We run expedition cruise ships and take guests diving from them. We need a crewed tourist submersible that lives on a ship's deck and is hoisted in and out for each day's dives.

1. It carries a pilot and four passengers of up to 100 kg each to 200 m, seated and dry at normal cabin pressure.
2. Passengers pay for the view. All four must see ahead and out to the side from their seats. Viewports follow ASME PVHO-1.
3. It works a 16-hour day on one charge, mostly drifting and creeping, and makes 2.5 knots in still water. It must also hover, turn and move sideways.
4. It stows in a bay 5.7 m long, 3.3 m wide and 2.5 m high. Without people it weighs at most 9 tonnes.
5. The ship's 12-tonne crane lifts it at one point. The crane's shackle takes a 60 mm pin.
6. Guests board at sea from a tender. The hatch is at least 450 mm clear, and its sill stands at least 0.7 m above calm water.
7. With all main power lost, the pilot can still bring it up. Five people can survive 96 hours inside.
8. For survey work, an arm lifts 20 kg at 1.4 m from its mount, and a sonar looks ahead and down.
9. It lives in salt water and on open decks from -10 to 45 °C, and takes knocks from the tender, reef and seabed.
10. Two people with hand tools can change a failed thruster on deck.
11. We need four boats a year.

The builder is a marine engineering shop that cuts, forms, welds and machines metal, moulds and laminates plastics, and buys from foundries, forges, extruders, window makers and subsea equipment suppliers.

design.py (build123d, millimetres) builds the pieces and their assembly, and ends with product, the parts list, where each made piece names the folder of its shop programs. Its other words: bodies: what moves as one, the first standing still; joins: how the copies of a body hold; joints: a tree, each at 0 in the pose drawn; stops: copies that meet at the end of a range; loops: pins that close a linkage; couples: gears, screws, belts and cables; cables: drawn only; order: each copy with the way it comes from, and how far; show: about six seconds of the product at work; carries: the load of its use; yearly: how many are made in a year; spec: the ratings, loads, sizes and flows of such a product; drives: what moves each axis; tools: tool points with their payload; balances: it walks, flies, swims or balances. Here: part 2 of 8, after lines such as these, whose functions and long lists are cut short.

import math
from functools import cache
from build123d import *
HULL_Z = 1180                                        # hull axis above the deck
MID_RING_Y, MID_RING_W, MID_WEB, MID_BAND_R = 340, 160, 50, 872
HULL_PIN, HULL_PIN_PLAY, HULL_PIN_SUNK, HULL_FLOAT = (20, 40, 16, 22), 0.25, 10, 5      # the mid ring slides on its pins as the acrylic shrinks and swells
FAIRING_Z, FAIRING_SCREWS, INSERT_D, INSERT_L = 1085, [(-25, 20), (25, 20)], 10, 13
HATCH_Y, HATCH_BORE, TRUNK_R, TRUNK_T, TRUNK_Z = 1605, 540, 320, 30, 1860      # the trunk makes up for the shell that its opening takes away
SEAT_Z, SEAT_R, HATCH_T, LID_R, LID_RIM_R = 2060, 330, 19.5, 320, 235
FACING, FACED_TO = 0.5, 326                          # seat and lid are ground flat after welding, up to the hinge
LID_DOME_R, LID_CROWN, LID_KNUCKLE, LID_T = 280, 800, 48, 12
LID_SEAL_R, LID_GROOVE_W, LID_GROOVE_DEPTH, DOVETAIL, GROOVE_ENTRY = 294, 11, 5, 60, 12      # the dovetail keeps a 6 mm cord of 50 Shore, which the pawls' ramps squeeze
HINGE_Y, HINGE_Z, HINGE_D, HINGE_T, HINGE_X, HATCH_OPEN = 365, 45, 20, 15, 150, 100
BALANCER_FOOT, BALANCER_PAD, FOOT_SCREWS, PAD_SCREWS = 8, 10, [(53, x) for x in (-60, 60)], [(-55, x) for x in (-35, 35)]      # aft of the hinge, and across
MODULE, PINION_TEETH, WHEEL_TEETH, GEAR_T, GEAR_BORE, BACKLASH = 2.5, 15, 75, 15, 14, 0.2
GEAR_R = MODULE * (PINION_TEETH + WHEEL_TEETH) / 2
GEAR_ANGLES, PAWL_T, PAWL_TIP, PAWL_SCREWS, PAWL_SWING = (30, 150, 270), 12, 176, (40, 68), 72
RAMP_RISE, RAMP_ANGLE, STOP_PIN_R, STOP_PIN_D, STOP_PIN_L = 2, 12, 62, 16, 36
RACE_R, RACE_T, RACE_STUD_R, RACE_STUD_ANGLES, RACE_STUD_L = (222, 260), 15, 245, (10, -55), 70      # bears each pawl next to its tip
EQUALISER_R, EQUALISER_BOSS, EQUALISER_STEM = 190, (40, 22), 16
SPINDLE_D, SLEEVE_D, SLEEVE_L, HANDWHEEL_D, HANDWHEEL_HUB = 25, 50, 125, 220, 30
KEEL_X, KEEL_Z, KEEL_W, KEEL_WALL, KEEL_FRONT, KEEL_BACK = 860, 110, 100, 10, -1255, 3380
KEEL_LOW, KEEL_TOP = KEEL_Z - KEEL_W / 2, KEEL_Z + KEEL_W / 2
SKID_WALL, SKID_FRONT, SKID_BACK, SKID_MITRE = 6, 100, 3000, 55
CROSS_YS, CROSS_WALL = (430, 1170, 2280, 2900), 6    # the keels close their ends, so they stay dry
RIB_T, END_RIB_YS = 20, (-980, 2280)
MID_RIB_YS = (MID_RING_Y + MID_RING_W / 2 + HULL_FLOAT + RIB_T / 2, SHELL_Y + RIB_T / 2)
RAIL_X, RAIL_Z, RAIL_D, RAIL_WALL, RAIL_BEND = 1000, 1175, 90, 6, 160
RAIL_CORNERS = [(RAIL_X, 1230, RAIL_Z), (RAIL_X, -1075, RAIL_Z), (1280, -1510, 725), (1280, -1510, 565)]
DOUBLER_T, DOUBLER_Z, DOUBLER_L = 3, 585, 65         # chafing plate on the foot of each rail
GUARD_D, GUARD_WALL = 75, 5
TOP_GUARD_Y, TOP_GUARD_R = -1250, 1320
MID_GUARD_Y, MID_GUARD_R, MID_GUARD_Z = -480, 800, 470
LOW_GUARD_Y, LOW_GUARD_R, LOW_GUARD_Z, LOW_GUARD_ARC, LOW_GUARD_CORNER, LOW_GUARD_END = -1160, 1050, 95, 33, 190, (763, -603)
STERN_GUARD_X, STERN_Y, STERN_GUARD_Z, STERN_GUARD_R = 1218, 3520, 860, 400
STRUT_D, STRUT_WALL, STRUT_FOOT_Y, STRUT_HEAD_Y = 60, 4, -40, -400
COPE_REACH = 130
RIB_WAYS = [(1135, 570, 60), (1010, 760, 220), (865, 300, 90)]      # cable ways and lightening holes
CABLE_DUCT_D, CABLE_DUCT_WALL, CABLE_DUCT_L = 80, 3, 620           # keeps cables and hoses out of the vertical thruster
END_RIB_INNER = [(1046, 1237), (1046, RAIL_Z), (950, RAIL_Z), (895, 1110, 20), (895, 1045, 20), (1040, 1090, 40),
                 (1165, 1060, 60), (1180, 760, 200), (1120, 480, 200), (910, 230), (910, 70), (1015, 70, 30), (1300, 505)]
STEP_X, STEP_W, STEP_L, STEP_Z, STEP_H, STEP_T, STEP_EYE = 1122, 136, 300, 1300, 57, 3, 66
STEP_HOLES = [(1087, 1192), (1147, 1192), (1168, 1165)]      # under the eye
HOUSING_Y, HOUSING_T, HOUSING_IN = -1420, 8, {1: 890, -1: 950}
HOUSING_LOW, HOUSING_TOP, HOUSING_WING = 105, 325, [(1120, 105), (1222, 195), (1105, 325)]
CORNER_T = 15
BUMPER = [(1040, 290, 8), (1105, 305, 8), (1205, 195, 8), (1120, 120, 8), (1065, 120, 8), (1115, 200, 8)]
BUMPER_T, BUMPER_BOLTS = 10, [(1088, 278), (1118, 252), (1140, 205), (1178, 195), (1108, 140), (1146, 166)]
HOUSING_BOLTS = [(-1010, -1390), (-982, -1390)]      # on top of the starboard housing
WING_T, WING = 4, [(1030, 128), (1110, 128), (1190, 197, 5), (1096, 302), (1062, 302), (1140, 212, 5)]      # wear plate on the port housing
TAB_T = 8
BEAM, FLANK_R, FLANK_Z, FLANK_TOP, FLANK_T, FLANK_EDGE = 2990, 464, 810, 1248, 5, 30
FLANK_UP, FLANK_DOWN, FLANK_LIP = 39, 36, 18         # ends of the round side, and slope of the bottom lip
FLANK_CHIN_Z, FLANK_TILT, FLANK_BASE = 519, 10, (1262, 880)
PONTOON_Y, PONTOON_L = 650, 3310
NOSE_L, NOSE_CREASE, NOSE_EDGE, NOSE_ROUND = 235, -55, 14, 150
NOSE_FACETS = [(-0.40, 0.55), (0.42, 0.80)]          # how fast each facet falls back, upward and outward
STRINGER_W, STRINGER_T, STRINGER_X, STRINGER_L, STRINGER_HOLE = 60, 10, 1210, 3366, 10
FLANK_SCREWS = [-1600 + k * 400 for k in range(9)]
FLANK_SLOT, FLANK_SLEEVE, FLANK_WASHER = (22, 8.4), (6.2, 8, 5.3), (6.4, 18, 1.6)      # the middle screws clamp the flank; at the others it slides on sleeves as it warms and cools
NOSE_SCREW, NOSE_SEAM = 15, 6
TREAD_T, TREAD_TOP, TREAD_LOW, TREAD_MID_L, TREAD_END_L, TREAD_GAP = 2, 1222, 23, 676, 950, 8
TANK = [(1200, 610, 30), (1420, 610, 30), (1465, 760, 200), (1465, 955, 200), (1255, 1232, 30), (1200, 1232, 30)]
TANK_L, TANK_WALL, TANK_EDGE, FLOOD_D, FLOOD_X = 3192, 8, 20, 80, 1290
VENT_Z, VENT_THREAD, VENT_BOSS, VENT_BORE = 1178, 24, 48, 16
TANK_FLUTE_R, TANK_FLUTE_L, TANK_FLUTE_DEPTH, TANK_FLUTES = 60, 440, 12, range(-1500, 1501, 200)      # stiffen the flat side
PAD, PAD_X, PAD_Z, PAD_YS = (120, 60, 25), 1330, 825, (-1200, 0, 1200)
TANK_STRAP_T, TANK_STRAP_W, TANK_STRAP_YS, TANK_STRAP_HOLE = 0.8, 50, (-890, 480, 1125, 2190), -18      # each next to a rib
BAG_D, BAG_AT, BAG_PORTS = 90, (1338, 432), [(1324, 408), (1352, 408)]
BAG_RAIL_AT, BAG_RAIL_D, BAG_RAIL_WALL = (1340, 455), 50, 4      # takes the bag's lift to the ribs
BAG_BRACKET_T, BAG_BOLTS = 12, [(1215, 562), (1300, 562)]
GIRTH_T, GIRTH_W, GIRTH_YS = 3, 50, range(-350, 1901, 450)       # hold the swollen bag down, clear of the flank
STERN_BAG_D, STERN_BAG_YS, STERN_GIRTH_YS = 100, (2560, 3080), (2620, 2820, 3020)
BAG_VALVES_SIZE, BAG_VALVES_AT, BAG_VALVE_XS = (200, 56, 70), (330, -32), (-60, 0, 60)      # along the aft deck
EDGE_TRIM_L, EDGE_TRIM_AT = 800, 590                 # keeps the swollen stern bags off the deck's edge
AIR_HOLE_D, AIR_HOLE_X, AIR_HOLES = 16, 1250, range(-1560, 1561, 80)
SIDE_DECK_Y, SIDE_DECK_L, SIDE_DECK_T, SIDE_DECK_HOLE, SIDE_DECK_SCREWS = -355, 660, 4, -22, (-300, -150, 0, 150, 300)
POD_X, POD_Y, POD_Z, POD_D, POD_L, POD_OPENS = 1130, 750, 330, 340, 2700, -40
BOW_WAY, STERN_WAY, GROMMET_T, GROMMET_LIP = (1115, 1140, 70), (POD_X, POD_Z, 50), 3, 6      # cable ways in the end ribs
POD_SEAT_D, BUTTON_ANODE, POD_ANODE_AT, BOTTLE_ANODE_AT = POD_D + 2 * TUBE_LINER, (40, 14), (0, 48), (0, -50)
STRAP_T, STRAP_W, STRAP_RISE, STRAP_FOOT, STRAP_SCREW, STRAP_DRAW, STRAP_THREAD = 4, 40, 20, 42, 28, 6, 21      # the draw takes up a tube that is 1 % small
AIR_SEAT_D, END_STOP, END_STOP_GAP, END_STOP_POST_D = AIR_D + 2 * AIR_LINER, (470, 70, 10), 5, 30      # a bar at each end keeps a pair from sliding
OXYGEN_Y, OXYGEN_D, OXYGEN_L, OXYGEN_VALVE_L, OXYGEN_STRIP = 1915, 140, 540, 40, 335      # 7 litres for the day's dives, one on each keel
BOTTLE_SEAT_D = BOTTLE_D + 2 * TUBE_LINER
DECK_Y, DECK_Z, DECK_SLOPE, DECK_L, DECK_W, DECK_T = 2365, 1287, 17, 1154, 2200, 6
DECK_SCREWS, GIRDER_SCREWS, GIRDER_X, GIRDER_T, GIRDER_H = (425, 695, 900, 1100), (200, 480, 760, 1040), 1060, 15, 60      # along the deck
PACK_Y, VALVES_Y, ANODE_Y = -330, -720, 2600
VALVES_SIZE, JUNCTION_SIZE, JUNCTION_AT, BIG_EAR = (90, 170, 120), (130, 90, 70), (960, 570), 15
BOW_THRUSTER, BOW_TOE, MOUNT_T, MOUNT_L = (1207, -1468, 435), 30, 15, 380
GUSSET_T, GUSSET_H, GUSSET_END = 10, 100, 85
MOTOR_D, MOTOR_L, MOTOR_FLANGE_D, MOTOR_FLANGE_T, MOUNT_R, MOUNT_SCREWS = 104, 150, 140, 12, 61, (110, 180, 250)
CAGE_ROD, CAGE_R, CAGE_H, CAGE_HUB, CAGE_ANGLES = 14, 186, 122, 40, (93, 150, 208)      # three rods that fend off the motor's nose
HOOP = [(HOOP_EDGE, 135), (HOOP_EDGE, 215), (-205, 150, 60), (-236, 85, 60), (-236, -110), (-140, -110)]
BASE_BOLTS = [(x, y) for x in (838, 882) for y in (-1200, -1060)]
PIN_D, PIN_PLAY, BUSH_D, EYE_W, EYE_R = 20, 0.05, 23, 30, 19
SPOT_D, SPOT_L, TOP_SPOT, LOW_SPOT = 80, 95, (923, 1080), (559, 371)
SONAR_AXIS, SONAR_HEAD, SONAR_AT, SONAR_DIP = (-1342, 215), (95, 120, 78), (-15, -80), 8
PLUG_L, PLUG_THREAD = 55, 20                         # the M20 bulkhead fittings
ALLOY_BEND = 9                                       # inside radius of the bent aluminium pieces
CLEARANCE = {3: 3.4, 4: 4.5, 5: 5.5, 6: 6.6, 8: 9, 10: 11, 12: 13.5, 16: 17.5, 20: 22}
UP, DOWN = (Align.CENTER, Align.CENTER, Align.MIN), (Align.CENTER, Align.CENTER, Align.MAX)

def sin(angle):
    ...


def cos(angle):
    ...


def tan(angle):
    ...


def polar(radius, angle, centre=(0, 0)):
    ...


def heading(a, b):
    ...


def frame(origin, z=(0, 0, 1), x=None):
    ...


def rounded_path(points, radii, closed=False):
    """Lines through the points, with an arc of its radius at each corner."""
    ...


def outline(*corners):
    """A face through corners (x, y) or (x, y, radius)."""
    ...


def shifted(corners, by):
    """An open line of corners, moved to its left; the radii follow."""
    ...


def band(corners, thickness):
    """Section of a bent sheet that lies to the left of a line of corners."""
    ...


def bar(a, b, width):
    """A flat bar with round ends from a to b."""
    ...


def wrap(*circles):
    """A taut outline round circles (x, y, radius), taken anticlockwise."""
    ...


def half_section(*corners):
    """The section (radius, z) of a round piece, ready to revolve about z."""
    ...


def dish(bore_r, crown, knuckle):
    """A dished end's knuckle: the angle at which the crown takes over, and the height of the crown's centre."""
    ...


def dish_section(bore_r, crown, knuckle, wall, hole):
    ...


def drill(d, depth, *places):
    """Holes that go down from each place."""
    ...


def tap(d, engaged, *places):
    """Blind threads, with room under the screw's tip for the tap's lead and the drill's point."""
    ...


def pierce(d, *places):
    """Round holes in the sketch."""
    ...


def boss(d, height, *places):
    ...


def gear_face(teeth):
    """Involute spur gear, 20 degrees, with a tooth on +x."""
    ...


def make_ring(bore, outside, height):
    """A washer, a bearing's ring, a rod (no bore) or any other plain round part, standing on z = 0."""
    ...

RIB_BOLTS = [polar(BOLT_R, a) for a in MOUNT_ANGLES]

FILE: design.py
RACE_STUDS = [polar(RACE_STUD_R, gear + a) for gear in GEAR_ANGLES for a in RACE_STUD_ANGLES]
GROOVE_MOUTH = LID_GROOVE_W - 2 * LID_GROOVE_DEPTH / tan(DOVETAIL)


def make_hatch_ring():
    """The lid's rim, with three spokes that carry the gears, and a tab for the hinge outside its seal."""
    spoke_w = 46
    with BuildPart() as ring:
        with BuildSketch():
            Circle(LID_R)
            with Locations((0, HINGE_Y - 85)):
                RectangleRounded(2 * HINGE_X + 40, 90, 10)
            pierce(2 * LID_RIM_R, (0, 0))
            for angle in GEAR_ANGLES:
                add(bar((0, 0), polar(HATCH_BORE / 2, angle), spoke_w))
            Circle(SLEEVE_D)
            pierce(SLEEVE_D + 0.4, (0, 0))
            pierce(10, *[polar(GEAR_R, a) for a in GEAR_ANGLES], *RACE_STUDS)
            pierce(STOP_PIN_D, *[polar(GEAR_R - STOP_PIN_R, a) for a in GEAR_ANGLES])
            pierce(8, *[(x, HINGE_Y + aft) for aft, x in PAD_SCREWS])
        extrude(amount=HATCH_T)
        revolve(half_section(*[(LID_SEAL_R + w / 2, z) for w, z in ((-GROOVE_MOUTH, 0), (GROOVE_MOUTH, 0), (LID_GROOVE_W, LID_GROOVE_DEPTH), (-LID_GROOVE_W, LID_GROOVE_DEPTH))]), Axis.Z, mode=Mode.SUBTRACT)
        drill(GROOVE_ENTRY, LID_GROOVE_DEPTH, (LID_SEAL_R, 0, LID_GROOVE_DEPTH))
    return ring.part


def make_pawl_race():
    with BuildPart() as race:
        with BuildSketch():
            Circle(RACE_R[1])
            pierce(2 * RACE_R[0], (0, 0))
            pierce(CLEARANCE[10], *RACE_STUDS)
        extrude(amount=-RACE_T)
    return race.part


EQUALISER_TILT = math.degrees(math.asin(EQUALISER_R / (LID_CROWN + LID_T)))
EQUALISER_SEAT = Pos(0, 0, dish(LID_DOME_R, LID_CROWN, LID_KNUCKLE)[1]) * Rot(-EQUALISER_TILT, 0, 0) * Pos(0, 0, LID_CROWN + LID_T)


def make_hatch_dome():
    with BuildPart() as dome:
        add(Solid.revolve(dish_section(LID_DOME_R, LID_CROWN, LID_KNUCKLE, LID_T, SLEEVE_D + 0.4), 360, Axis.Z), clean=False)
    return Part([dome.part.solid().cut(EQUALISER_SEAT * Cylinder((EQUALISER_STEM + 1) / 2, 4 * LID_T))])


def make_valve_boss():
    radius, height = EQUALISER_BOSS[0] / 2, EQUALISER_BOSS[1]
    with BuildPart() as socket:
        revolve(half_section((10, 0), (radius, 0), (radius, height - 1), (radius - 1, height), (10, height)), Axis.Z)
    return socket.part


def make_equaliser():
    """Lets overpressure out of the cabin before the pawls are drawn; pushed by hand, it lets air in."""
    stem, reach = EQUALISER_STEM / 2, EQUALISER_BOSS[1] + LID_T + 30
    with BuildPart() as valve:
        add(make_relief_valve())
        revolve(half_section((0, -reach), (stem - 2, -reach), (stem, 2 - reach), (stem, -PLUG_THREAD), (0, -PLUG_THREAD)), Axis.Z)
    return valve.part


def make_hatch_sleeve():
    inside, outside = SPINDLE_D / 2, SLEEVE_D / 2
    with BuildPart() as sleeve:
        revolve(half_section((inside + 1, 0), (outside - 1, 0), (outside, 1), (outside, SLEEVE_L - 1), (outside - 1, SLEEVE_L), (inside + 1, SLEEVE_L), (inside, SLEEVE_L - 1), (inside, 1)), Axis.Z)
    return sleeve.part


PINION_TOP, PINION_LOW, SPINDLE_END, SPINDLE_SEAL_Z = -0.3, -21, -95, 55
GEAR_Z, GEAR_AXLE, PAWL_Z = 0.2 - HATCH_T, (12, 20, 10, 16), -0.1 - HATCH_T - PAWL_T
HANDWHEEL_ZS = (SLEEVE_L + 0.2, SPINDLE_END + HANDWHEEL_HUB)


def make_hatch_spindle(teeth=True):
    """Both handwheels sit on it; the pinion is cut from it."""
    journal, neck, top, groove = (SPINDLE_D - 0.06) / 2, 9.98, HANDWHEEL_ZS[0] + HANDWHEEL_HUB, 10.1
    with BuildPart() as spindle:
        revolve(half_section((0, SPINDLE_END), (neck - 1, SPINDLE_END), (neck, SPINDLE_END + 1), (neck, HANDWHEEL_ZS[1]), (journal, HANDWHEEL_ZS[1]), (journal, SPINDLE_SEAL_Z - 2), (groove, SPINDLE_SEAL_Z - 2),
                             (groove, SPINDLE_SEAL_Z + 2), (journal, SPINDLE_SEAL_Z + 2), (journal, HANDWHEEL_ZS[0]), (neck, HANDWHEEL_ZS[0]), (neck, top - 1), (neck - 1, top), (0, top)), Axis.Z)
        with BuildSketch(Plane.XY.offset(PINION_LOW)):
            if teeth:
                add(gear_face(PINION_TEETH))
            else:
                Circle(MODULE * (PINION_TEETH + 2) / 2)
        extrude(amount=PINION_TOP - PINION_LOW)
        drill(6, 40, *[frame((20, 0, z), (1, 0, 0)) for z in (HANDWHEEL_ZS[0] + HANDWHEEL_HUB / 3, HANDWHEEL_ZS[1] - HANDWHEEL_HUB / 3)])
    return spindle.part


def make_handwheel():
    """DIN 950, three spokes."""
    rim, hub_d = 18, 40
    level = HANDWHEEL_HUB - rim / 2 + 2
    with BuildPart() as wheel:
        revolve(half_section(*[(HANDWHEEL_D / 2 - x * rim, level + z * rim / 2, rim / 3) for x, z in ((1, -1), (0, -1), (0, 1), (1, 1))]), Axis.Z)
        with BuildSketch(Plane.XY.offset(level - 3)):
            for angle in (90, 210, 330):
                add(bar((0, 0), polar(HANDWHEEL_D / 2 - rim + 2, angle), 16))
        extrude(amount=5)
        boss(hub_d, HANDWHEEL_HUB, (0, 0, 0))
        drill(20, HANDWHEEL_HUB, (0, 0, HANDWHEEL_HUB))
        drill(6, hub_d + 2, frame((hub_d / 2 + 1, 0, HANDWHEEL_HUB / 3), (1, 0, 0)))
    return wheel.part


def make_lock_gear(teeth=True):
    """The ends of its slot meet a pin in the lid when the pawl is right in and right out."""
    play = 0.2
    short = math.degrees(play / STOP_PIN_R)
    with BuildPart() as gear:
        with BuildSketch():
            if teeth:
                add(gear_face(WHEEL_TEETH))
            else:
                Circle(MODULE * (WHEEL_TEETH + 2) / 2)
            pierce(GEAR_BORE, (0, 0))
            pierce(8, *[(x, 0) for x in PAWL_SCREWS])
            pierce(44, *[polar(52, a) for a in (95, 306)])
            SlotArc(Edge.make_three_point_arc(*[polar(STOP_PIN_R, 180 + a) for a in (short, PAWL_SWING / 2, PAWL_SWING - short)]), STOP_PIN_D + 2 * play, mode=Mode.SUBTRACT)
        extrude(amount=GEAR_T)
    return gear.part


def make_pawl(ramp=True):
    """The ramp on its tip finds the seat's underside, and draws the lid down on its seal."""
    half, heel = 16, 24
    with BuildPart() as pawl:
        with BuildSketch():
            add(outline((heel, -half, 5), (PAWL_TIP, -half, 12), (PAWL_TIP, half, 12), (heel, half, 5)))
            pierce(CLEARANCE[8], *[(x, 0) for x in PAWL_SCREWS])
        extrude(amount=PAWL_T)
        if ramp:
            split(bisect_by=Plane((PAWL_TIP, 0, PAWL_T - RAMP_RISE), z_dir=(sin(RAMP_ANGLE), 0, cos(RAMP_ANGLE))), keep=Keep.BOTTOM)
    return pawl.part


def make_seat_lug():
    with BuildPart() as lug:
        with BuildSketch():
            add(outline((-30, FACING - HINGE_Z), (45, FACING - HINGE_Z), (24, 26, 22), (-24, 26, 22)))
            pierce(HINGE_D, (0, 0))
        extrude(amount=HINGE_T / 2, both=True)
    return lug.part


def make_lid_lug():
    """Its heel comes down on the seat when the lid is wide open."""
    heel_r, heel, foot = 6, 55, HATCH_T - HINGE_Z
    heel_angle = HATCH_OPEN - math.degrees(math.asin((HINGE_Z - FACING - heel_r) / heel))
    toe = math.sqrt((LID_DOME_R + LID_T + 4) ** 2 - (HINGE_X - HINGE_T / 2) ** 2) - HINGE_Y
    with BuildPart() as lug:
        with BuildSketch():
            add(wrap((0, 0, -foot), (*polar(heel, heel_angle), heel_r)))
            add(outline((toe, foot), (0, foot), (0, -foot), (toe, 0, 8)))
            pierce(HINGE_D, (0, 0))
        extrude(amount=HINGE_T / 2, both=True)
    return lug.part


HINGE_W, BALANCER_GAP, BALANCER_HUB, BALANCER_STUB = 3 * HINGE_T + 1, 42, 60, 40


def make_balancer_case():
    """Two spring barrels on one foot; x aft, y up, z along the hinge."""
    barrel_d, half, sole = 80, 118, FACING - HINGE_Z
    foot = sole + BALANCER_FOOT
    with BuildPart() as case:
        extrude(outline((-15, sole), (68, sole), (68, foot), (30, foot), (20, -25), (-15, -25)), amount=half, both=True)
        boss(barrel_d, half - BALANCER_GAP / 2, (0, 0, BALANCER_GAP / 2), (0, 0, -half))
        drill(BALANCER_HUB + 2, BALANCER_GAP, (0, 0, BALANCER_GAP / 2))
        drill(BALANCER_STUB + 0.1, 122, (0, 0, 61))
        drill(CLEARANCE[8], BALANCER_FOOT, *[frame((aft, foot, z), (0, 1, 0)) for aft, z in FOOT_SCREWS])
    return case.part


def make_balancer_arm():
    low, half = HATCH_T - HINGE_Z, BALANCER_GAP / 2 - 0.2
    top = low + BALANCER_PAD
    with BuildPart() as arm:
        extrude(outline((-68, low), (-42, low), (-42, top), (-68, top)), amount=50, both=True)
        extrude(outline((-68, low), (-10, low), (0, 20), (-68, top)), amount=half, both=True)
        Cylinder(BALANCER_HUB / 2, 2 * half)
        Cylinder(BALANCER_STUB / 2, 120)
        drill(CLEARANCE[8], BALANCER_PAD, *[frame((aft, top, z), (0, 1, 0)) for aft, z in PAD_SCREWS])
    return arm.part


def make_pin(length, d=PIN_D):
    """A headed pivot pin, tapped for the screw of its end washer; z = 0 under the head."""
    radius, head_r, head_t = (d - PIN_PLAY) / 2, d / 2 + 4, 4
    with BuildPart() as pin:
        revolve(half_section((0, -length), (radius - 1, -length), (radius, 1 - length), (radius, 0), (head_r, 0), (head_r, head_t - 1), (head_r - 1, head_t), (0, head_t)), Axis.Z)
        tap(8, 14, frame((0, 0, -length), (0, 0, -1)))
    return pin.part


def make_hinge_pin():
    return make_pin(HINGE_W)


# ================================================================ pontoons; x along, y up the open side, z outward
FLANK_CENTRE = (BEAM / 2 - FLANK_R, FLANK_Z)
_shoulder, _bilge = polar(FLANK_R, FLANK_UP, FLANK_CENTRE), polar(FLANK_R, -FLANK_DOWN, FLANK_CENTRE)
FLANK_CREST = (_shoulder[0] - (FLANK_TOP - _shoulder[1]) * tan(FLANK_UP), FLANK_TOP)
FLANK_CHIN = (_bilge[0] - (_bilge[1] - FLANK_CHIN_Z) * tan(FLANK_DOWN), FLANK_CHIN_Z)
FLANK_LINE = [polar(-150, FLANK_LIP, FLANK_CHIN), (*FLANK_CHIN, FLANK_EDGE), (*polar(FLANK_R / cos((FLANK_UP + FLANK_DOWN) / 2), (FLANK_UP - FLANK_DOWN) / 2, FLANK_CENTRE), FLANK_R),
              (*FLANK_CREST, FLANK_EDGE), (FLANK_CREST[0] - 150, FLANK_TOP)]
LIP_STRINGER = polar(FLANK_T + STRINGER_T / 2, FLANK_LIP + 90, polar(-STRINGER_W / 2 - 16, FLANK_LIP, FLANK_CHIN))
TOP_STRINGER = (STRINGER_X, FLANK_TOP - FLANK_T - STRINGER_T / 2)
PONTOON_SECTION = Plane((0, 0, 0), x_dir=(0, -sin(FLANK_TILT), cos(FLANK_TILT)), z_dir=(-1, 0, 0)).location * Pos(-FLANK_BASE[0], -FLANK_BASE[1])


def flank_screws(along):
    """Where a screw bears on the top flange and on the bottom lip."""
    lift = STRINGER_T / 2 + FLANK_T
    return [PONTOON_SECTION * frame((*polar(lift, normal, polar(STRINGER_HOLE, slope, centre)), -along), (cos(normal), sin(normal), 0), (0, 0, 1))
            for centre, slope, normal in ((TOP_STRINGER, 0, 90), (LIP_STRINGER, FLANK_LIP, FLANK_LIP - 90))]


def flank_body(inset, start, end):
    return Solid.extrude(Pos(start, 0, 0) * PONTOON_SECTION * outline(*shifted(FLANK_LINE, inset)), (end - start, 0, 0))


def make_pontoon_flank():
    def on_open_side(corner, slope):
        """Where a flange that leaves the corner meets the plane on which the noses stand."""
        beyond = (corner[0] - FLANK_BASE[0]) * cos(FLANK_TILT) + (corner[1] - FLANK_BASE[1]) * sin(FLANK_TILT)
        return polar(-beyond / cos(slope - FLANK_TILT), slope, corner)

    section = band([on_open_side(FLANK_CHIN, FLANK_LIP), *FLANK_LINE[1:-1], on_open_side(FLANK_CREST, 0)], FLANK_T)
    with BuildPart() as flank:
        extrude(PONTOON_SECTION * section, amount=PONTOON_L / 2 - NOSE_SEAM, both=True)
        drill(CLEARANCE[6], FLANK_T + 1, *flank_screws(0))
        with BuildSketch(*[place for x in FLANK_SCREWS if x for place in flank_screws(x)]):
            SlotOverall(*FLANK_SLOT)
        extrude(amount=-FLANK_T - 1, mode=Mode.SUBTRACT)
        drill(AIR_HOLE_D, FLANK_T + 1, *[PONTOON_SECTION * frame((AIR_HOLE_X, FLANK_TOP, along), (0, 1, 0)) for along in AIR_HOLES])
    return flank.part


def nose_body(inset, way):
    """The flank's section, closed toward way * x by two facets that meet in a soft crease."""
    with BuildPart() as body:
        add(flank_body(inset, -way * 60, way * 2 * NOSE_L))
        for up, out in NOSE_FACETS:
            normal = Vector(way, -up, out).normalized()
            split(bisect_by=Plane(Vector(way * NOSE_L, NOSE_CREASE, 0) - normal * inset, z_dir=normal), keep=Keep.BOTTOM)
        facets = lambda: [f for f in body.faces().filter_by(GeomType.PLANE) if 0.3 < way * f.normal_at().X < 0.99]
        fillet([e for e in facets()[0].edges() if any(e.is_same(other) for other in facets()[1].edges())], NOSE_ROUND - inset)
        front = [f for f in body.faces() if 0.3 < way * f.normal_at().X]
        skin = [f for f in body.faces() if abs(f.normal_at().X) < 0.01 and f.normal_at().Z > -0.5]
        fillet([e for f in front for e in f.edges() if any(e.is_same(other) for g in skin for other in g.edges())], NOSE_EDGE - inset)
    return body.part


def make_nose(way):
    with BuildPart() as nose:
        add(nose_body(0, way))
        add(nose_body(FLANK_T, way), mode=Mode.SUBTRACT)
        with Locations((way * NOSE_L, 0, 0)):
            Box(2 * NOSE_L, BEAM, BEAM, align=UP, mode=Mode.INTERSECT)
        drill(CLEARANCE[6], FLANK_T + 1, *flank_screws(way * NOSE_SCREW))
    return nose.part


def make_left_nose():
    return make_nose(-1)


def make_right_nose():
    return make_nose(1)


def make_tread(length, way=0):
    """A non-slip panel on the flank's shoulder; an end panel narrows toward way * x."""
    top = (_shoulder[0] - (TREAD_TOP - _shoulder[1]) * tan(FLANK_UP), TREAD_TOP)
    corner = polar(FLANK_R / cos((FLANK_UP - TREAD_LOW) / 2), (FLANK_UP + TREAD_LOW) / 2, FLANK_CENTRE)
    section = PONTOON_SECTION * band([top, (*corner, FLANK_R), polar(FLANK_R, TREAD_LOW, FLANK_CENTRE)], TREAD_T)
    with BuildPart() as tread:
        extrude(section, amount=length / 2, both=True)
        if way:
            mean, half = 30, length / 2
            view = Plane(PONTOON_SECTION * frame((*polar(FLANK_R, mean, FLANK_CENTRE), 0), (cos(mean), sin(mean), 0), (0, 0, -1)))
            low = -FLANK_R * sin(mean - TREAD_LOW)
            shape = outline((-way * (half + 10), low + 2), (way * (half - 2), low + 62, 90), (way * (half - 2), 300), (-way * (half + 10), 300))
            extrude(view * shape, amount=60, both=True, mode=Mode.INTERSECT)
    return tread.part


def make_middle_tread():
    return make_tread(TREAD_MID_L)


def make_left_tread():
    return make_tread(TREAD_END_L, -1)


def make_right_tread():
    return make_tread(TREAD_END_L, 1)


def make_stringer(*more):
    """x runs aft from the middle of the pontoon, and y outboard."""
    with BuildPart() as stringer:
        with BuildSketch():
            Rectangle(STRINGER_L, STRINGER_W)
            pierce(6, *[(x, STRINGER_HOLE) for x in (*FLANK_SCREWS, *[s * (PONTOON_L / 2 + NOSE_SCREW) for s in (1, -1)])], *more)
            pierce(8, *[(y - PONTOON_Y, TANK_STRAP_HOLE) for y in TANK_STRAP_YS])
        extrude(amount=STRINGER_T / 2, both=True)
    return stringer.part


def make_top_stringer():
    return make_stringer(*[(SIDE_DECK_Y + y - PONTOON_Y, SIDE_DECK_HOLE) for y in SIDE_DECK_SCREWS])


SIDE_DECK_BOLT = (STRINGER_X + SIDE_DECK_HOLE, TOP_STRINGER[1] + STRINGER_T / 2 + SIDE_DECK_T)


def make_side_deck():
    """Screwed to the top stringer, and lying on the side rail."""
    x, z = SIDE_DECK_BOLT[0], SIDE_DECK_BOLT[1] - SIDE_DECK_T
    knee, rail = (x - 26, z), (RAIL_X, RAIL_Z)
    slope = heading(rail, knee) - math.degrees(math.asin(RAIL_D / 2 / math.dist(rail, knee)))
    inner = polar(-math.sqrt(math.dist(rail, knee) ** 2 - RAIL_D ** 2 / 4) - 8, slope, knee)
    with BuildPart() as deck:
        extrude(band([inner, (*knee, ALLOY_BEND), (x + 8, z)], SIDE_DECK_T), amount=SIDE_DECK_L / 2, both=True)
        drill(CLEARANCE[6], SIDE_DECK_T, *[frame((*SIDE_DECK_BOLT, y), (0, 1, 0)) for y in SIDE_DECK_SCREWS])
    return deck.part


def tank_body(inset):
    line, radius = shifted([TANK[-1], *TANK, TANK[0]], inset)[1:-1], TANK_FLUTE_R + inset
    half = TANK_FLUTE_L / 2 + radius
    flute = Solid.revolve(half_section((0, -half), (radius, -half, radius), (radius, half, radius), (0, half)), 360, Axis.Z)
    with BuildPart() as body:
        extrude(outline(*line), amount=TANK_L / 2 - inset, both=True)
        fillet(body.edges().filter_by(Plane.XY), TANK_EDGE - inset)
        with Locations(*[frame((TANK[0][0] + TANK_FLUTE_DEPTH - TANK_FLUTE_R, (TANK[0][1] + TANK[-1][1]) / 2, z), (0, 1, 0), (-1, 0, 0)) for z in TANK_FLUTES]):
            add(flute, mode=Mode.SUBTRACT)
    return body.part


def make_ballast_tank():
    """Open to the sea below; the vent valve lets the air out at the top"""
    with BuildPart() as tank:
        add(tank_body(0))
        add(tank_body(TANK_WALL), mode=Mode.SUBTRACT)
        drill(FLOOD_D, 2 * TANK_WALL, *[frame((FLOOD_X, TANK[0][1], z), (0, -1, 0)) for z in (-TANK_L / 3, TANK_L / 3)])
        drill(VENT_BORE, 2 * TANK_WALL, frame((TANK[0][0], VENT_Z, 0), (-1, 0, 0)))
    return tank.part


def make_tank_pad():
    with BuildPart() as pad:
        with BuildSketch():
            RectangleRounded(*PAD[:2], 10)
        extrude(amount=PAD[2])
    return pad.part


STRAP_HEAD = (STRINGER_X + TANK_STRAP_HOLE, TANK[-1][1])
STRAP_TAIL = polar(STRINGER_T / 2 + TANK_STRAP_T, FLANK_LIP + 90, polar(TANK_STRAP_HOLE, FLANK_LIP, LIP_STRINGER))
TANK_STRAP_BOLTS = [frame((*STRAP_HEAD, 0), (0, -1, 0)), frame((*STRAP_TAIL, 0), (-sin(FLANK_LIP), cos(FLANK_LIP), 0))]


def make_tank_strap():
    """A band from stringer to stringer round the tank; it is cut short, so that the lower screw draws it tight"""
    bilge, rise = TANK[1], heading(TANK[1], TANK[2])
    radius, knee = bilge[2], polar(14, FLANK_LIP, STRAP_TAIL)
    centre = polar(radius / cos(rise / 2), 90 + rise / 2, bilge)
    leaving = heading(knee, centre) - math.degrees(math.asin(radius / math.dist(knee, centre)))
    corner = polar(radius / cos((rise - leaving) / 2), (rise + leaving) / 2 - 90, centre)
    line = [(STRAP_HEAD[0] - 12, STRAP_HEAD[1]), *TANK[-2:1:-1], (*corner, radius), (*knee, 10), polar(-12, FLANK_LIP, STRAP_TAIL)]
    with BuildPart() as strap:
        extrude(band(line, TANK_STRAP_T), amount=TANK_STRAP_W / 2, both=True)
        drill(CLEARANCE[8], TANK_STRAP_T, *TANK_STRAP_BOLTS)
    return strap.part


BAG_BRACKET_FACES = [(y + way * RIB_T / 2, way) for y, way in zip((END_RIB_YS[0], *MID_RIB_YS, END_RIB_YS[1]), (-1, -1, -1, 1))]      # a rib's face, and the way it looks
BAG_RAIL_YS, BAG_YS = (BAG_BRACKET_FACES[0][0] - BAG_BRACKET_T - 8, BAG_BRACKET_FACES[-1][0] + BAG_BRACKET_T), (END_RIB_YS[0], END_RIB_YS[1] - RIB_T)
BAG_EYE_R = BAG_RAIL_D / 2 + 10


def make_bag_rail():
    return make_ring(BAG_RAIL_D - 2 * BAG_RAIL_WALL, BAG_RAIL_D, BAG_RAIL_YS[1] - BAG_RAIL_YS[0])


def bag_bracket_outline():
    """Its neck passes between the pod's strap and the flank's lip."""
    ((inner, z), (outer, _)), rim = BAG_BOLTS, 18
    with BuildSketch() as bracket:
        add(outline((inner - rim, z + rim, 15), (inner - rim, z - rim, 15), (1262, z - rim - 12, 12), (1272, 478, 30), polar(BAG_EYE_R - 4, 215, BAG_RAIL_AT), polar(BAG_EYE_R - 4, 105, BAG_RAIL_AT),
                    (1311, 491, 5), (outer + rim, z + rim, 15)))
        with Locations(BAG_RAIL_AT):
            Circle(BAG_EYE_R)
    return bracket.sketch


def make_bag_bracket():
    with BuildPart() as bracket:
        with BuildSketch():
            add(bag_bracket_outline())
            pierce(BAG_RAIL_D + 0.4, BAG_RAIL_AT)
            pierce(CLEARANCE[12], *BAG_BOLTS)
        extrude(amount=BAG_BRACKET_T / 2, both=True)
    return bracket.part


def make_surface_bag():
    """Two cells, folded round the underside of their rail; z = 0 in the middle. Blown up, they lift the pontoon's top out of the water for boarding."""
    half, radius = (BAG_YS[1] - BAG_YS[0]) / 2, BAG_D / 2
    with BuildPart() as bag:
        with BuildSketch():
            with Locations(BAG_AT):
                Circle(radius)
            pierce(BAG_RAIL_D, BAG_RAIL_AT)
            with Locations(BAG_RAIL_AT):
                Rectangle(2 * BAG_D, BAG_D, align=(Align.CENTER, Align.MIN), mode=Mode.SUBTRACT)
        extrude(amount=half, both=True)
        for s in (1, -1):      # creases, which leave room for the brackets on either side of the boat
            for y, way in BAG_BRACKET_FACES[1:-1]:
                extrude(Pos(0, 0, s * (y + way * BAG_BRACKET_T / 2 - BAG_YS[0] - half)) * bag_bracket_outline(), amount=BAG_BRACKET_T, both=True, mode=Mode.SUBTRACT)
    return bag.part


def make_bag_girth():
    """An eye round rail and bag, and a tail under the pod to the keel; the length that the swollen bag takes up lies folded in its sleeve"""
    eye = lambda more: wrap((*BAG_RAIL_AT, BAG_RAIL_D / 2 + more), (*BAG_AT, BAG_D / 2 + more))
    pod, pod_r, knee = (POD_X, POD_Z), POD_D / 2, (KEEL_OUT, KEEL_Z + 30)
    down = heading(BAG_AT, pod) + math.degrees(math.asin((pod_r - BAG_D / 2) / math.dist(BAG_AT, pod)))
    under = heading(knee, pod) - 180 - math.degrees(math.asin(pod_r / math.dist(knee, pod)))
    corner = polar(pod_r / cos((down - under) / 2), (down + under) / 2 + 90, pod)
    with BuildPart() as girth:
        with BuildSketch():
            add(eye(GIRTH_T))
            add(band([polar(BAG_D / 2, down + 90, BAG_AT), (*corner, pod_r), (*knee, 2 * GIRTH_T), (KEEL_OUT, KEEL_Z - 22)], GIRTH_T))
            add(eye(0), mode=Mode.SUBTRACT)
        extrude(amount=GIRTH_W / 2, both=True)
        drill(CLEARANCE[10], GIRTH_T, GIRTH_BOLT)
    return girth.part


GIRTH_BOLT = frame((KEEL_X + KEEL_W / 2 + GIRTH_T, KEEL_Z, 0), (1, 0, 0))
STERN_BAG_AT = (STERN_GUARD_X, STERN_GUARD_Z + (GUARD_D + STERN_BAG_D) / 2)


def make_stern_bag():
    """Lies folded on the stern guard; swollen, it stands over it and leans on the deck's edge trim"""
    radius, length = STERN_BAG_D / 2, STERN_BAG_YS[1] - STERN_BAG_YS[0]
    with BuildPart() as bag:
        revolve(half_section((0, 0), (radius, 0, 25), (radius, length, 25), (0, length)), Axis.Z)
    return bag.part


def make_stern_girth():
    with BuildPart() as girth:
        with BuildSketch():
            for more, mode in ((GIRTH_T, Mode.ADD), (0, Mode.SUBTRACT)):
                add(wrap((STERN_GUARD_X, STERN_GUARD_Z, GUARD_D / 2 + more), (*STERN_BAG_AT, STERN_BAG_D / 2 + more)), mode=mode)
        extrude(amount=GIRTH_W / 2, both=True)
    return girth.part


def make_edge_trim():
    """x = 0 on the deck's edge, y = 0 on its underside"""
    grip, wall = 10, 4
    with BuildPart() as trim:
        with BuildSketch():
            add(outline((-grip, -wall), (2 * wall, -wall, 6), (2 * wall, DECK_T + wall, 6), (-grip, DECK_T + wall)))
            Rectangle(grip, DECK_T, align=(Align.MAX, Align.MIN), mode=Mode.SUBTRACT)
        extrude(amount=EDGE_TRIM_L / 2, both=True)
    return trim.part


def make_vent_valve():
    """Its coil only vents. The air from the cabin's blow valve comes in at its side, and drives the water out of the tank."""
    bore, neck = 7, VENT_THREAD / 2
    with BuildPart() as valve:
        revolve(half_section((bore, 1 - VENT_BOSS), (neck, 1 - VENT_BOSS), (neck, 0), (24, 0), (24, 45), (18, 48), (18, 95), (0, 95), (0, 30), (bore, 30)), Axis.Z)
        drill(2 * bore, 50, frame((0, 25, 22), (0, 1, 0)))
    return valve.part


BAG_VALVES_SCREWS = [(s * (BAG_VALVES_SIZE[0] / 2 + BIG_EAR), 0) for s in (1, -1)]


def make_bag_valves():
    """One side's air comes in at its end. Each of the three cells has a non-return inlet, a relief valve and a solenoid dump valve, which blow off through its cap"""
    with BuildPart() as valves:
        add(make_boxed_unit(BAG_VALVES_SIZE, 0, 8, BIG_EAR))
        caps = [(x, 0, BAG_VALVES_SIZE[2]) for x in BAG_VALVE_XS]
        boss(40, 14, *caps)
        drill(20, 14, *[(x, y, z + 14) for x, y, z in caps])
    return valves.part


# ================================================================ frame
KEEL_IN, KEEL_OUT, KEEL_L = KEEL_X - KEEL_W / 2, KEEL_X + KEEL_W / 2, KEEL_BACK - KEEL_FRONT
TOP_GUARD_ARC = math.degrees(math.asin(RAIL_X / TOP_GUARD_R))
PACK_BOLTS = [(x, y) for x in (-30, 30) for y in (-190, 190)]
VALVE_BOLTS = [(0, s * (VALVES_SIZE[1] / 2 + BIG_EAR)) for s in (1, -1)]

JUNCTION_SCREWS = [(JUNCTION_AT[0] + s * (JUNCTION_SIZE[0] / 2 + BIG_EAR), JUNCTION_AT[1]) for s in (1, -1)]
ANODE_BOLTS = (-110, 110)


def make_box_tube(width, height, wall, length):
    with BuildPart() as tube:
        with BuildSketch():
            RectangleRounded(width, height, 1.5 * wall)
            RectangleRounded(width - 2 * wall, height - 2 * wall, wall / 2, mode=Mode.SUBTRACT)
        extrude(amount=length)
    return tube.part


def make_keel(side):
    """z runs forward from the stern end."""
    top = lambda x, y: frame((x, KEEL_W / 2, KEEL_BACK - y), (0, 1, 0))
    with BuildPart() as keel:
        add(make_box_tube(KEEL_W, KEEL_W, KEEL_WALL, KEEL_L))
        drill(10, KEEL_WALL + 1, *[frame((side * KEEL_W / 2, 0, KEEL_BACK - ANODE_Y - at), (side, 0, 0)) for at in ANODE_BOLTS])
        drill(10, KEEL_WALL + 1, *[frame((side * KEEL_W / 2, 0, KEEL_BACK - y), (side, 0, 0)) for y in GIRTH_YS])
        drill(8, KEEL_WALL + 1, *[top(0, OXYGEN_Y + s * OXYGEN_STRIP) for s in (1, -1)])
        if side > 0:
            drill(10, KEEL_WALL + 1, *[top(x - KEEL_X, y) for x, y in BASE_BOLTS])
            drill(10, KEEL_WALL + 1, *[top(x, PACK_Y + y) for x, y in PACK_BOLTS], *[top(x, VALVES_Y + y) for x, y in VALVE_BOLTS])
    return keel.part


def make_port_keel():
    return make_keel(1)


def make_starboard_keel():
    return make_keel(-1)


def make_cross_member():
    return make_box_tube(KEEL_W, KEEL_W, CROSS_WALL, 2 * KEEL_IN)


def make_skid():
    """z runs forward from its middle; both ends are cut back like a sledge's."""
    half, run = (SKID_BACK - SKID_FRONT) / 2, KEEL_LOW / 2 * tan(SKID_MITRE)
    with BuildPart() as skid:
        with Locations((0, 0, -half - run)):
            add(make_box_tube(KEEL_LOW, KEEL_LOW, SKID_WALL, 2 * (half + run)))
        for way in (1, -1):
            split(bisect_by=Plane((0, 0, way * half), z_dir=(0, sin(SKID_MITRE), -way * cos(SKID_MITRE))))
    return skid.part


def make_bent_tube(d, wall, points, radii):
    way = rounded_path(points, radii)
    with BuildPart() as tube:
        with BuildSketch(Plane(points[0], z_dir=Vector(points[1]) - Vector(points[0]))):
            Circle(d / 2)
            pierce(d - 2 * wall, (0, 0))
        sweep(path=way)
    return tube.part


def rail_line(side):
    return [(side * x, y, z) for x, y, z in RAIL_CORNERS], (0, RAIL_BEND, RAIL_BEND, 0)


def top_guard_line():
    end_y = TOP_GUARD_Y + TOP_GUARD_R * (1 - cos(TOP_GUARD_ARC))
    return [(-RAIL_X, end_y, 0), (0, end_y - RAIL_X * tan(TOP_GUARD_ARC), 0), (RAIL_X, end_y, 0)], (0, TOP_GUARD_R, 0)


def mid_guard_line():
    end_y = MID_RIB_YS[0] - RIB_T / 2
    return [(-MID_GUARD_R, end_y, 0), (-MID_GUARD_R, MID_GUARD_Y, 0), (MID_GUARD_R, MID_GUARD_Y, 0), (MID_GUARD_R, end_y, 0)], (0, MID_GUARD_R, MID_GUARD_R, 0)


def low_guard_line():
    x, y = LOW_GUARD_END
    apex = LOW_GUARD_Y + LOW_GUARD_R * (1 - 1 / cos(LOW_GUARD_ARC))
    corner = apex + x * tan(LOW_GUARD_ARC)
    return [(-x, y, 0), (-x, corner, 0), (0, apex, 0), (x, corner, 0), (x, y, 0)], (0, LOW_GUARD_CORNER, LOW_GUARD_R, LOW_GUARD_CORNER, 0)


def stern_guard_line():
    start, end = END_RIB_YS[1] + RIB_T / 2, STERN_Y - GUARD_D / 2
    return [(-STERN_GUARD_X, start, 0), (-STERN_GUARD_X, end, 0), (STERN_GUARD_X, end, 0), (STERN_GUARD_X, start, 0)], (0, STERN_GUARD_R, STERN_GUARD_R, 0)


def make_port_rail():
    return make_bent_tube(RAIL_D, RAIL_WALL, *rail_line(1))


def make_starboard_rail():
    return make_bent_tube(RAIL_D, RAIL_WALL, *rail_line(-1))


def make_rail_cap():
    with BuildPart() as cap:
        with BuildSketch():
            Circle(RAIL_D / 2 - 2)
            pierce(TAB_T, (0, 0))      # the tube floods and drains here
        extrude(amount=TAB_T)
    return cap.part


def make_rail_doubler():
    inside = RAIL_D / 2
    with BuildPart() as doubler:
        revolve(half_section((inside, 0), (inside + DOUBLER_T, 0), (inside + DOUBLER_T, DOUBLER_L), (inside, DOUBLER_L)), Axis.Z, 170)
    return doubler.part


def guard_copes():
    return [frame((s * RAIL_X, top_guard_line()[0][0][1] + COPE_REACH, 0), (0, 1, 0)) for s in (1, -1)]


def make_upper_guard():
    with BuildPart() as guard:
        add(make_bent_tube(GUARD_D, GUARD_WALL, *top_guard_line()))
        drill(RAIL_D, 2 * COPE_REACH, *guard_copes())
    return guard.part


def make_middle_guard():
    return make_bent_tube(GUARD_D, GUARD_WALL, *mid_guard_line())


def make_lower_guard():
    return make_bent_tube(GUARD_D, GUARD_WALL, *low_guard_line())


def make_stern_guard():
    return make_bent_tube(GUARD_D, GUARD_WALL, *stern_guard_line())


def make_plate(thickness, corners, *holes):
    """A flat plate about z = 0; each of holes is a diameter and its places."""
    with BuildPart() as plate:
        with BuildSketch():
            add(outline(*corners))
            for d, places in holes:
                pierce(d, *places)
        extrude(amount=thickness / 2, both=True)
    return plate.part


def make_guard_lug():
    left, low, high = LOW_GUARD_END[0] - 52, LOW_GUARD_Z - 52, LOW_GUARD_Z + 52
    return make_plate(CORNER_T, [(KEEL_IN, KEEL_LOW), (KEEL_IN, high), (left, high, 45), (left, low, 45)], (16, [(LOW_GUARD_END[0], LOW_GUARD_Z)]))


def strut_place(side):
    """From the keel's top up to the rail; x lies against the way it leans."""
    foot, head = Vector(side * KEEL_X, STRUT_FOOT_Y, KEEL_TOP), Vector(side * RAIL_X, STRUT_HEAD_Y, RAIL_Z)
    way = (head - foot).normalized()
    return frame(foot, way, way.cross(Vector(0, 0, 1)).cross(way)), (head - foot).length, way.get_angle(Vector(0, 0, 1))


def strut_cope(side):
    return strut_place(side)[0].inverse() * frame((side * RAIL_X, STRUT_HEAD_Y + COPE_REACH, RAIL_Z), (0, 1, 0))


def make_strut(side):
    place, length, _ = strut_place(side)
    with BuildPart() as strut:
        with BuildSketch(Plane.XY.offset(-STRUT_D)):
            Circle(STRUT_D / 2)
            pierce(STRUT_D - 2 * STRUT_WALL, (0, 0))
        extrude(amount=length + STRUT_D)
        split(bisect_by=Plane(place.inverse() * Pos(0, 0, KEEL_TOP)))
        drill(RAIL_D, 2 * COPE_REACH, strut_cope(side))
    return strut.part


def make_port_strut():
    return make_strut(1)


def make_starboard_strut():
    return make_strut(-1)


def strap_place(centre, opens):
    """A strap's foot line in a plate that cradles a tube; y points the way the cradle opens."""
    return Pos(*polar(-STRAP_RISE, opens, centre)) * Rot(0, 0, opens - 90)


def strap_screws(d):
    return [frame((s * (d / 2 + STRAP_SCREW), 0, 0), (0, 1, 0)) for s in (1, -1)]


def make_strap(d):
    """Its feet stand off the cradle, so that the screws draw it tight."""
    radius, top = d / 2, d / 2 + STRAP_RISE
    half = [(radius + STRAP_FOOT, STRAP_DRAW), (radius, STRAP_DRAW, 2 * STRAP_T), (radius, top, radius)]
    with BuildPart() as strap:
        extrude(band([*[(-x, *rest) for x, *rest in half], *half[::-1]], STRAP_T), amount=STRAP_W / 2, both=True)
        drill(CLEARANCE[10], STRAP_T, *[place * Pos(0, 0, STRAP_DRAW + STRAP_T) for place in strap_screws(d)])
    return strap.part


def make_pod_strap():
    return make_strap(POD_SEAT_D)


def make_cylinder_strap():
    return make_strap(AIR_SEAT_D)


def make_bottle_strap():
    return make_strap(BOTTLE_SEAT_D)


def stringer_notches():
    return [Pos(*centre) * Rot(0, 0, slope) * outline((-STRINGER_W / 2, -STRINGER_T / 2), (STRINGER_W / 2 + 0.3, -STRINGER_T / 2), (STRINGER_W / 2 + 0.3, 30), (-STRINGER_W / 2, 30))
            if not slope else Pos(*centre) * Rot(0, 0, slope) * outline((-STRINGER_W / 2 - 0.3, STRINGER_T / 2), (STRINGER_W / 2 + 30, STRINGER_T / 2), (STRINGER_W / 2 + 30, -30), (-STRINGER_W / 2 - 0.3, -30))
            for centre, slope in ((TOP_STRINGER, 0), (LIP_STRINGER, FLANK_LIP))]


def make_hull_rib(*holes):
    """Carries hull, side rail, tank and battery pod; each of holes is a diameter and its places."""
    cradle, cradle_play = strap_place((POD_X, POD_Z), POD_OPENS), 0.12
    edge = lambda along: tuple((cradle * Pos(along, 0)).position)[:2]
    foot = edge(0)[1] - (edge(0)[0] - KEEL_OUT) * tan(POD_OPENS + 90)
    tank_x, tank_z, top = TANK[0][0], TANK[0][1], TOP_STRINGER[1] - STRINGER_T / 2
    with BuildPart() as rib:
        with BuildSketch():
            add(outline((KEEL_IN, KEEL_TOP), (KEEL_OUT, KEEL_TOP), (KEEL_OUT, foot), edge(-POD_D / 2 - 75), (1385, 525), (1430, tank_z, 8), (tank_x, tank_z), (tank_x, top), (1080, top, 20),
                        (1055, RAIL_Z), (940, RAIL_Z, 4), (940, 1050, 60), (820, 950), (570, 545), (590, 490, 30), (770, 330, 150)))
            add(stringer_notches()[1], mode=Mode.SUBTRACT)
            pierce(2 * MID_BAND_R - 8, (0, HULL_Z))
            pierce(POD_SEAT_D + 2 * cradle_play, polar(cradle_play, POD_OPENS, (POD_X, POD_Z)))
            pierce(RAIL_D + 0.1, (RAIL_X, RAIL_Z))
            pierce(12, *BAG_BOLTS)
            for d, places in holes:
                pierce(d, *places)
            for x, z, d in RIB_WAYS:
                pierce(d, (x, z))
        extrude(amount=RIB_T / 2, both=True)
        tap(10, STRAP_THREAD, *[cradle * place for place in strap_screws(POD_SEAT_D)])
    return rib.part


HULL_HOLES = [(x, HULL_Z + z) for x, z in RIB_BOLTS]


def make_mid_rib():
    return make_hull_rib((HULL_PIN[0] + HULL_PIN_PLAY, HULL_HOLES), (10, JUNCTION_SCREWS))


def make_aft_rib():
    return make_hull_rib((HULL_PIN[0], HULL_HOLES), (CLEARANCE[8], [(RAIL_X + x, FAIRING_Z + z) for x, z in FAIRING_SCREWS]))


def make_end_rib():
    """Closes the pontoon at bow and stern, and carries the step."""
    skin = shifted(FLANK_LINE, FLANK_T + 1)
    step = [(STEP_X + STEP_W / 2 - STEP_T - 0.2, skin[-1][1]), *[(STEP_X + s * (STEP_W / 2 - STEP_T - 0.2), STEP_Z - STEP_T, 4) for s in (1, -1)], (STEP_X - STEP_W / 2 + STEP_T + 0.2, END_RIB_INNER[0][1])]
    with BuildPart() as rib:
        with BuildSketch():
            add(outline(*END_RIB_INNER[1:], skin[1][:2], skin[2], skin[3], *step))
            add(stringer_notches()[1], mode=Mode.SUBTRACT)
            with Locations((TOP_STRINGER[0] + 0.3, TOP_STRINGER[1] + 0.3)):
                Rectangle(STRINGER_W + 1.2, STRINGER_T + 0.6, mode=Mode.SUBTRACT)
            pierce(RAIL_D + 0.1, (RAIL_X, RAIL_Z))
            pierce(STEP_EYE, (STEP_X - 5, STEP_Z - 58))
            for x, z, d in (BOW_WAY, STERN_WAY):
                pierce(d, (x, z))
            pierce(CLEARANCE[10], TOP_SPOT, *STEP_HOLES)
            pierce(12, *BAG_BOLTS)
            pierce(20, (STERN_GUARD_X, STERN_GUARD_Z))
        extrude(amount=RIB_T / 2, both=True)
    return rib.part


def make_step():
    half, slot = STEP_W / 2, (14, 60)
    with BuildPart() as step:
        section = band([(-half, -STEP_H), (-half, 0, 2 * STEP_T), (half, 0, 2 * STEP_T), (half, -STEP_H)][::-1], STEP_T)
        extrude(Plane.XZ * section, amount=STEP_L / 2, both=True)
        with BuildSketch():
            with GridLocations(24, 80, 4, 3):
                SlotOverall(slot[1], slot[0], rotation=90)
        extrude(amount=-STEP_T, mode=Mode.SUBTRACT)
        with BuildSketch(Plane.YZ):
            with Locations(*[(y, -33) for y in (-54, -18, 18, 54)]):
                SlotOverall(38, 11, rotation=50)
            with Locations(*[(y, -33) for y in (-105, 105)]):
                for turn in (45, -45):
                    SlotOverall(42, 10, rotation=turn)
        extrude(amount=STEP_W, both=True, mode=Mode.SUBTRACT)
    return step.part


def make_corner_plate():
    """Closes the keel and the back of the corner housing."""
    inner = HOUSING_IN[1]
    corners = [(KEEL_IN, KEEL_LOW), (KEEL_OUT + 20, KEEL_LOW), *[(x + 4, z + (4 if z > 200 else -4), 8) for x, z in HOUSING_WING], (inner - 4, HOUSING_TOP + 4, 8), (inner - 4, KEEL_TOP - 1), (KEEL_IN, KEEL_TOP - 1)]
    return make_plate(CORNER_T, corners, (30, [(KEEL_X, KEEL_Z), (1060, 215)]))


def housing_corners(side):
    corners = [(HOUSING_IN[side], HOUSING_LOW), *HOUSING_WING, (HOUSING_IN[side], HOUSING_TOP)]
    return [(side * x, z) for x, z in corners][::side]


def make_corner_housing(side):
    """A front plate with five sides folded back; z points to the bow."""
    corners, bend, depth = housing_corners(side), 2.5 * HOUSING_T, KEEL_FRONT - CORNER_T - HOUSING_Y
    front = [c[:2] for c in shifted([corners[-1], *corners, corners[0]], bend)[1:-1]]
    with BuildPart() as housing:
        extrude(outline(*front), amount=-HOUSING_T)
        for a, b in zip(front, front[1:] + front[:1]):
            along = heading(a, b)
            start = Plane((*polar(1, along, a), 0), x_dir=(sin(along), -cos(along), 0), z_dir=(-cos(along), -sin(along), 0))
            extrude(start * band([(bend, -depth), (bend, 0, bend), (-1, 0)], HOUSING_T), amount=2 - math.dist(a, b))
        if side < 0:
            drill(8, HOUSING_T, *[(-x, z, 0) for x, z in BUMPER_BOLTS])
            drill(8, HOUSING_T, *[frame((x, HOUSING_TOP, HOUSING_Y - y), (0, 1, 0)) for x, y in HOUSING_BOLTS])
            drill(6, HOUSING_T, *[frame((-HOUSING_IN[-1], SONAR_AXIS[1] + z, HOUSING_Y - SONAR_AXIS[0] - y), (1, 0, 0)) for y, z in ROTATOR_SCREWS])
    return housing.part


ROTATOR_SCREWS = [(y, z) for y in (-25, 25) for z in (-58, 58)]


def make_port_housing():
    return make_corner_housing(1)


def make_starboard_housing():
    return make_corner_housing(-1)


def make_bumper():
    return make_plate(BUMPER_T, BUMPER, (CLEARANCE[8], BUMPER_BOLTS))


def make_wing_plate():
    return make_plate(WING_T, WING)


def motor_eye():
    """The half ring that a thruster's flange is screwed to."""
    with BuildSketch() as eye:
        Circle(MOTOR_FLANGE_D / 2 + 6)
        Rectangle(MOTOR_FLANGE_D, 2 * MOTOR_FLANGE_D, align=(Align.MIN, Align.CENTER), mode=Mode.SUBTRACT)
    return eye.sketch


def make_thruster_hoop():
    spoke_w, window = 26, 165
    with BuildPart() as hoop:
        with BuildSketch():
            add(outline(*HOOP))
            pierce(2 * window, (-10, 0))
            add(bar(polar(MOUNT_R, 150), polar(window + 30, 150), spoke_w))
            add(bar(polar(MOUNT_R, 212), (-165, -94), spoke_w))
            add(motor_eye())
            pierce(MOTOR_D + 1, (0, 0))
            pierce(CLEARANCE[8], *[polar(MOUNT_R, a) for a in MOUNT_SCREWS])
        extrude(amount=MOUNT_T / 2, both=True)
    return hoop.part


def cage_rod_line():
    return [(CAGE_R, 0, MOUNT_T / 2), (CAGE_R, 0, 32), (48, 0, CAGE_H), (CAGE_HUB / 2, 0, CAGE_H)], (0, 2 * CAGE_ROD, 2 * CAGE_ROD, 0)


def make_cage_rod():
    points, radii = cage_rod_line()
    with BuildPart() as rod:
        with BuildSketch(Plane(points[0])):
            Circle(CAGE_ROD / 2)
        sweep(path=rounded_path(points, radii))
    return rod.part


def make_cage_hub():
    with BuildPart() as hub:
        with BuildSketch():
            Circle(CAGE_HUB / 2)
            pierce(CAGE_HUB / 2, (0, 0))
        extrude(amount=MOUNT_T / 2, both=True)
    return hub.part


def make_thruster_mount():
    root = KEEL_W / 2 - 14
    with BuildPart() as mount:
        with BuildSketch():
            add(outline((-MOUNT_L, -root), (-45, -root - 14), (-45, root + 14), (-MOUNT_L, root)))
            add(motor_eye())
            pierce(MOTOR_D + 1, (0, 0))
            pierce(CLEARANCE[8], *[polar(MOUNT_R, a) for a in MOUNT_SCREWS])
        extrude(amount=MOUNT_T / 2, both=True)
    return mount.part


def make_mount_gusset():
    """Stands on the mount's back, and takes the thrust to the frame"""
    back = -MOUNT_T / 2
    return make_plate(GUSSET_T, [(-MOUNT_L, back), (-MOUNT_L, back - GUSSET_H), (-GUSSET_END, back - 10), (-GUSSET_END, back)])


def make_cable_duct():
    return make_ring(CABLE_DUCT_D - 2 * CABLE_DUCT_WALL, CABLE_DUCT_D, CABLE_DUCT_L)


def deck_height(y):
    return DECK_Z - (y - DECK_Y) * tan(DECK_SLOPE)


def deck_foot(y):
    """The after end of a plate that bears the deck, where it stands on the stern guard."""
    sole, end = STERN_GUARD_Z + GUARD_D / 2, min(y + 15, DECK_END)
    return [(y - 90, deck_height(y - 90) - GIRDER_H, 20), (y - 25, sole), (y + 15, sole), (y + 15, sole + 20), (end, deck_height(end))]


DECK_SIDE = Pos(DECK_Y, DECK_Z) * Rot(0, 0, -DECK_SLOPE)
DECK_END = DECK_Y + DECK_L * cos(DECK_SLOPE)
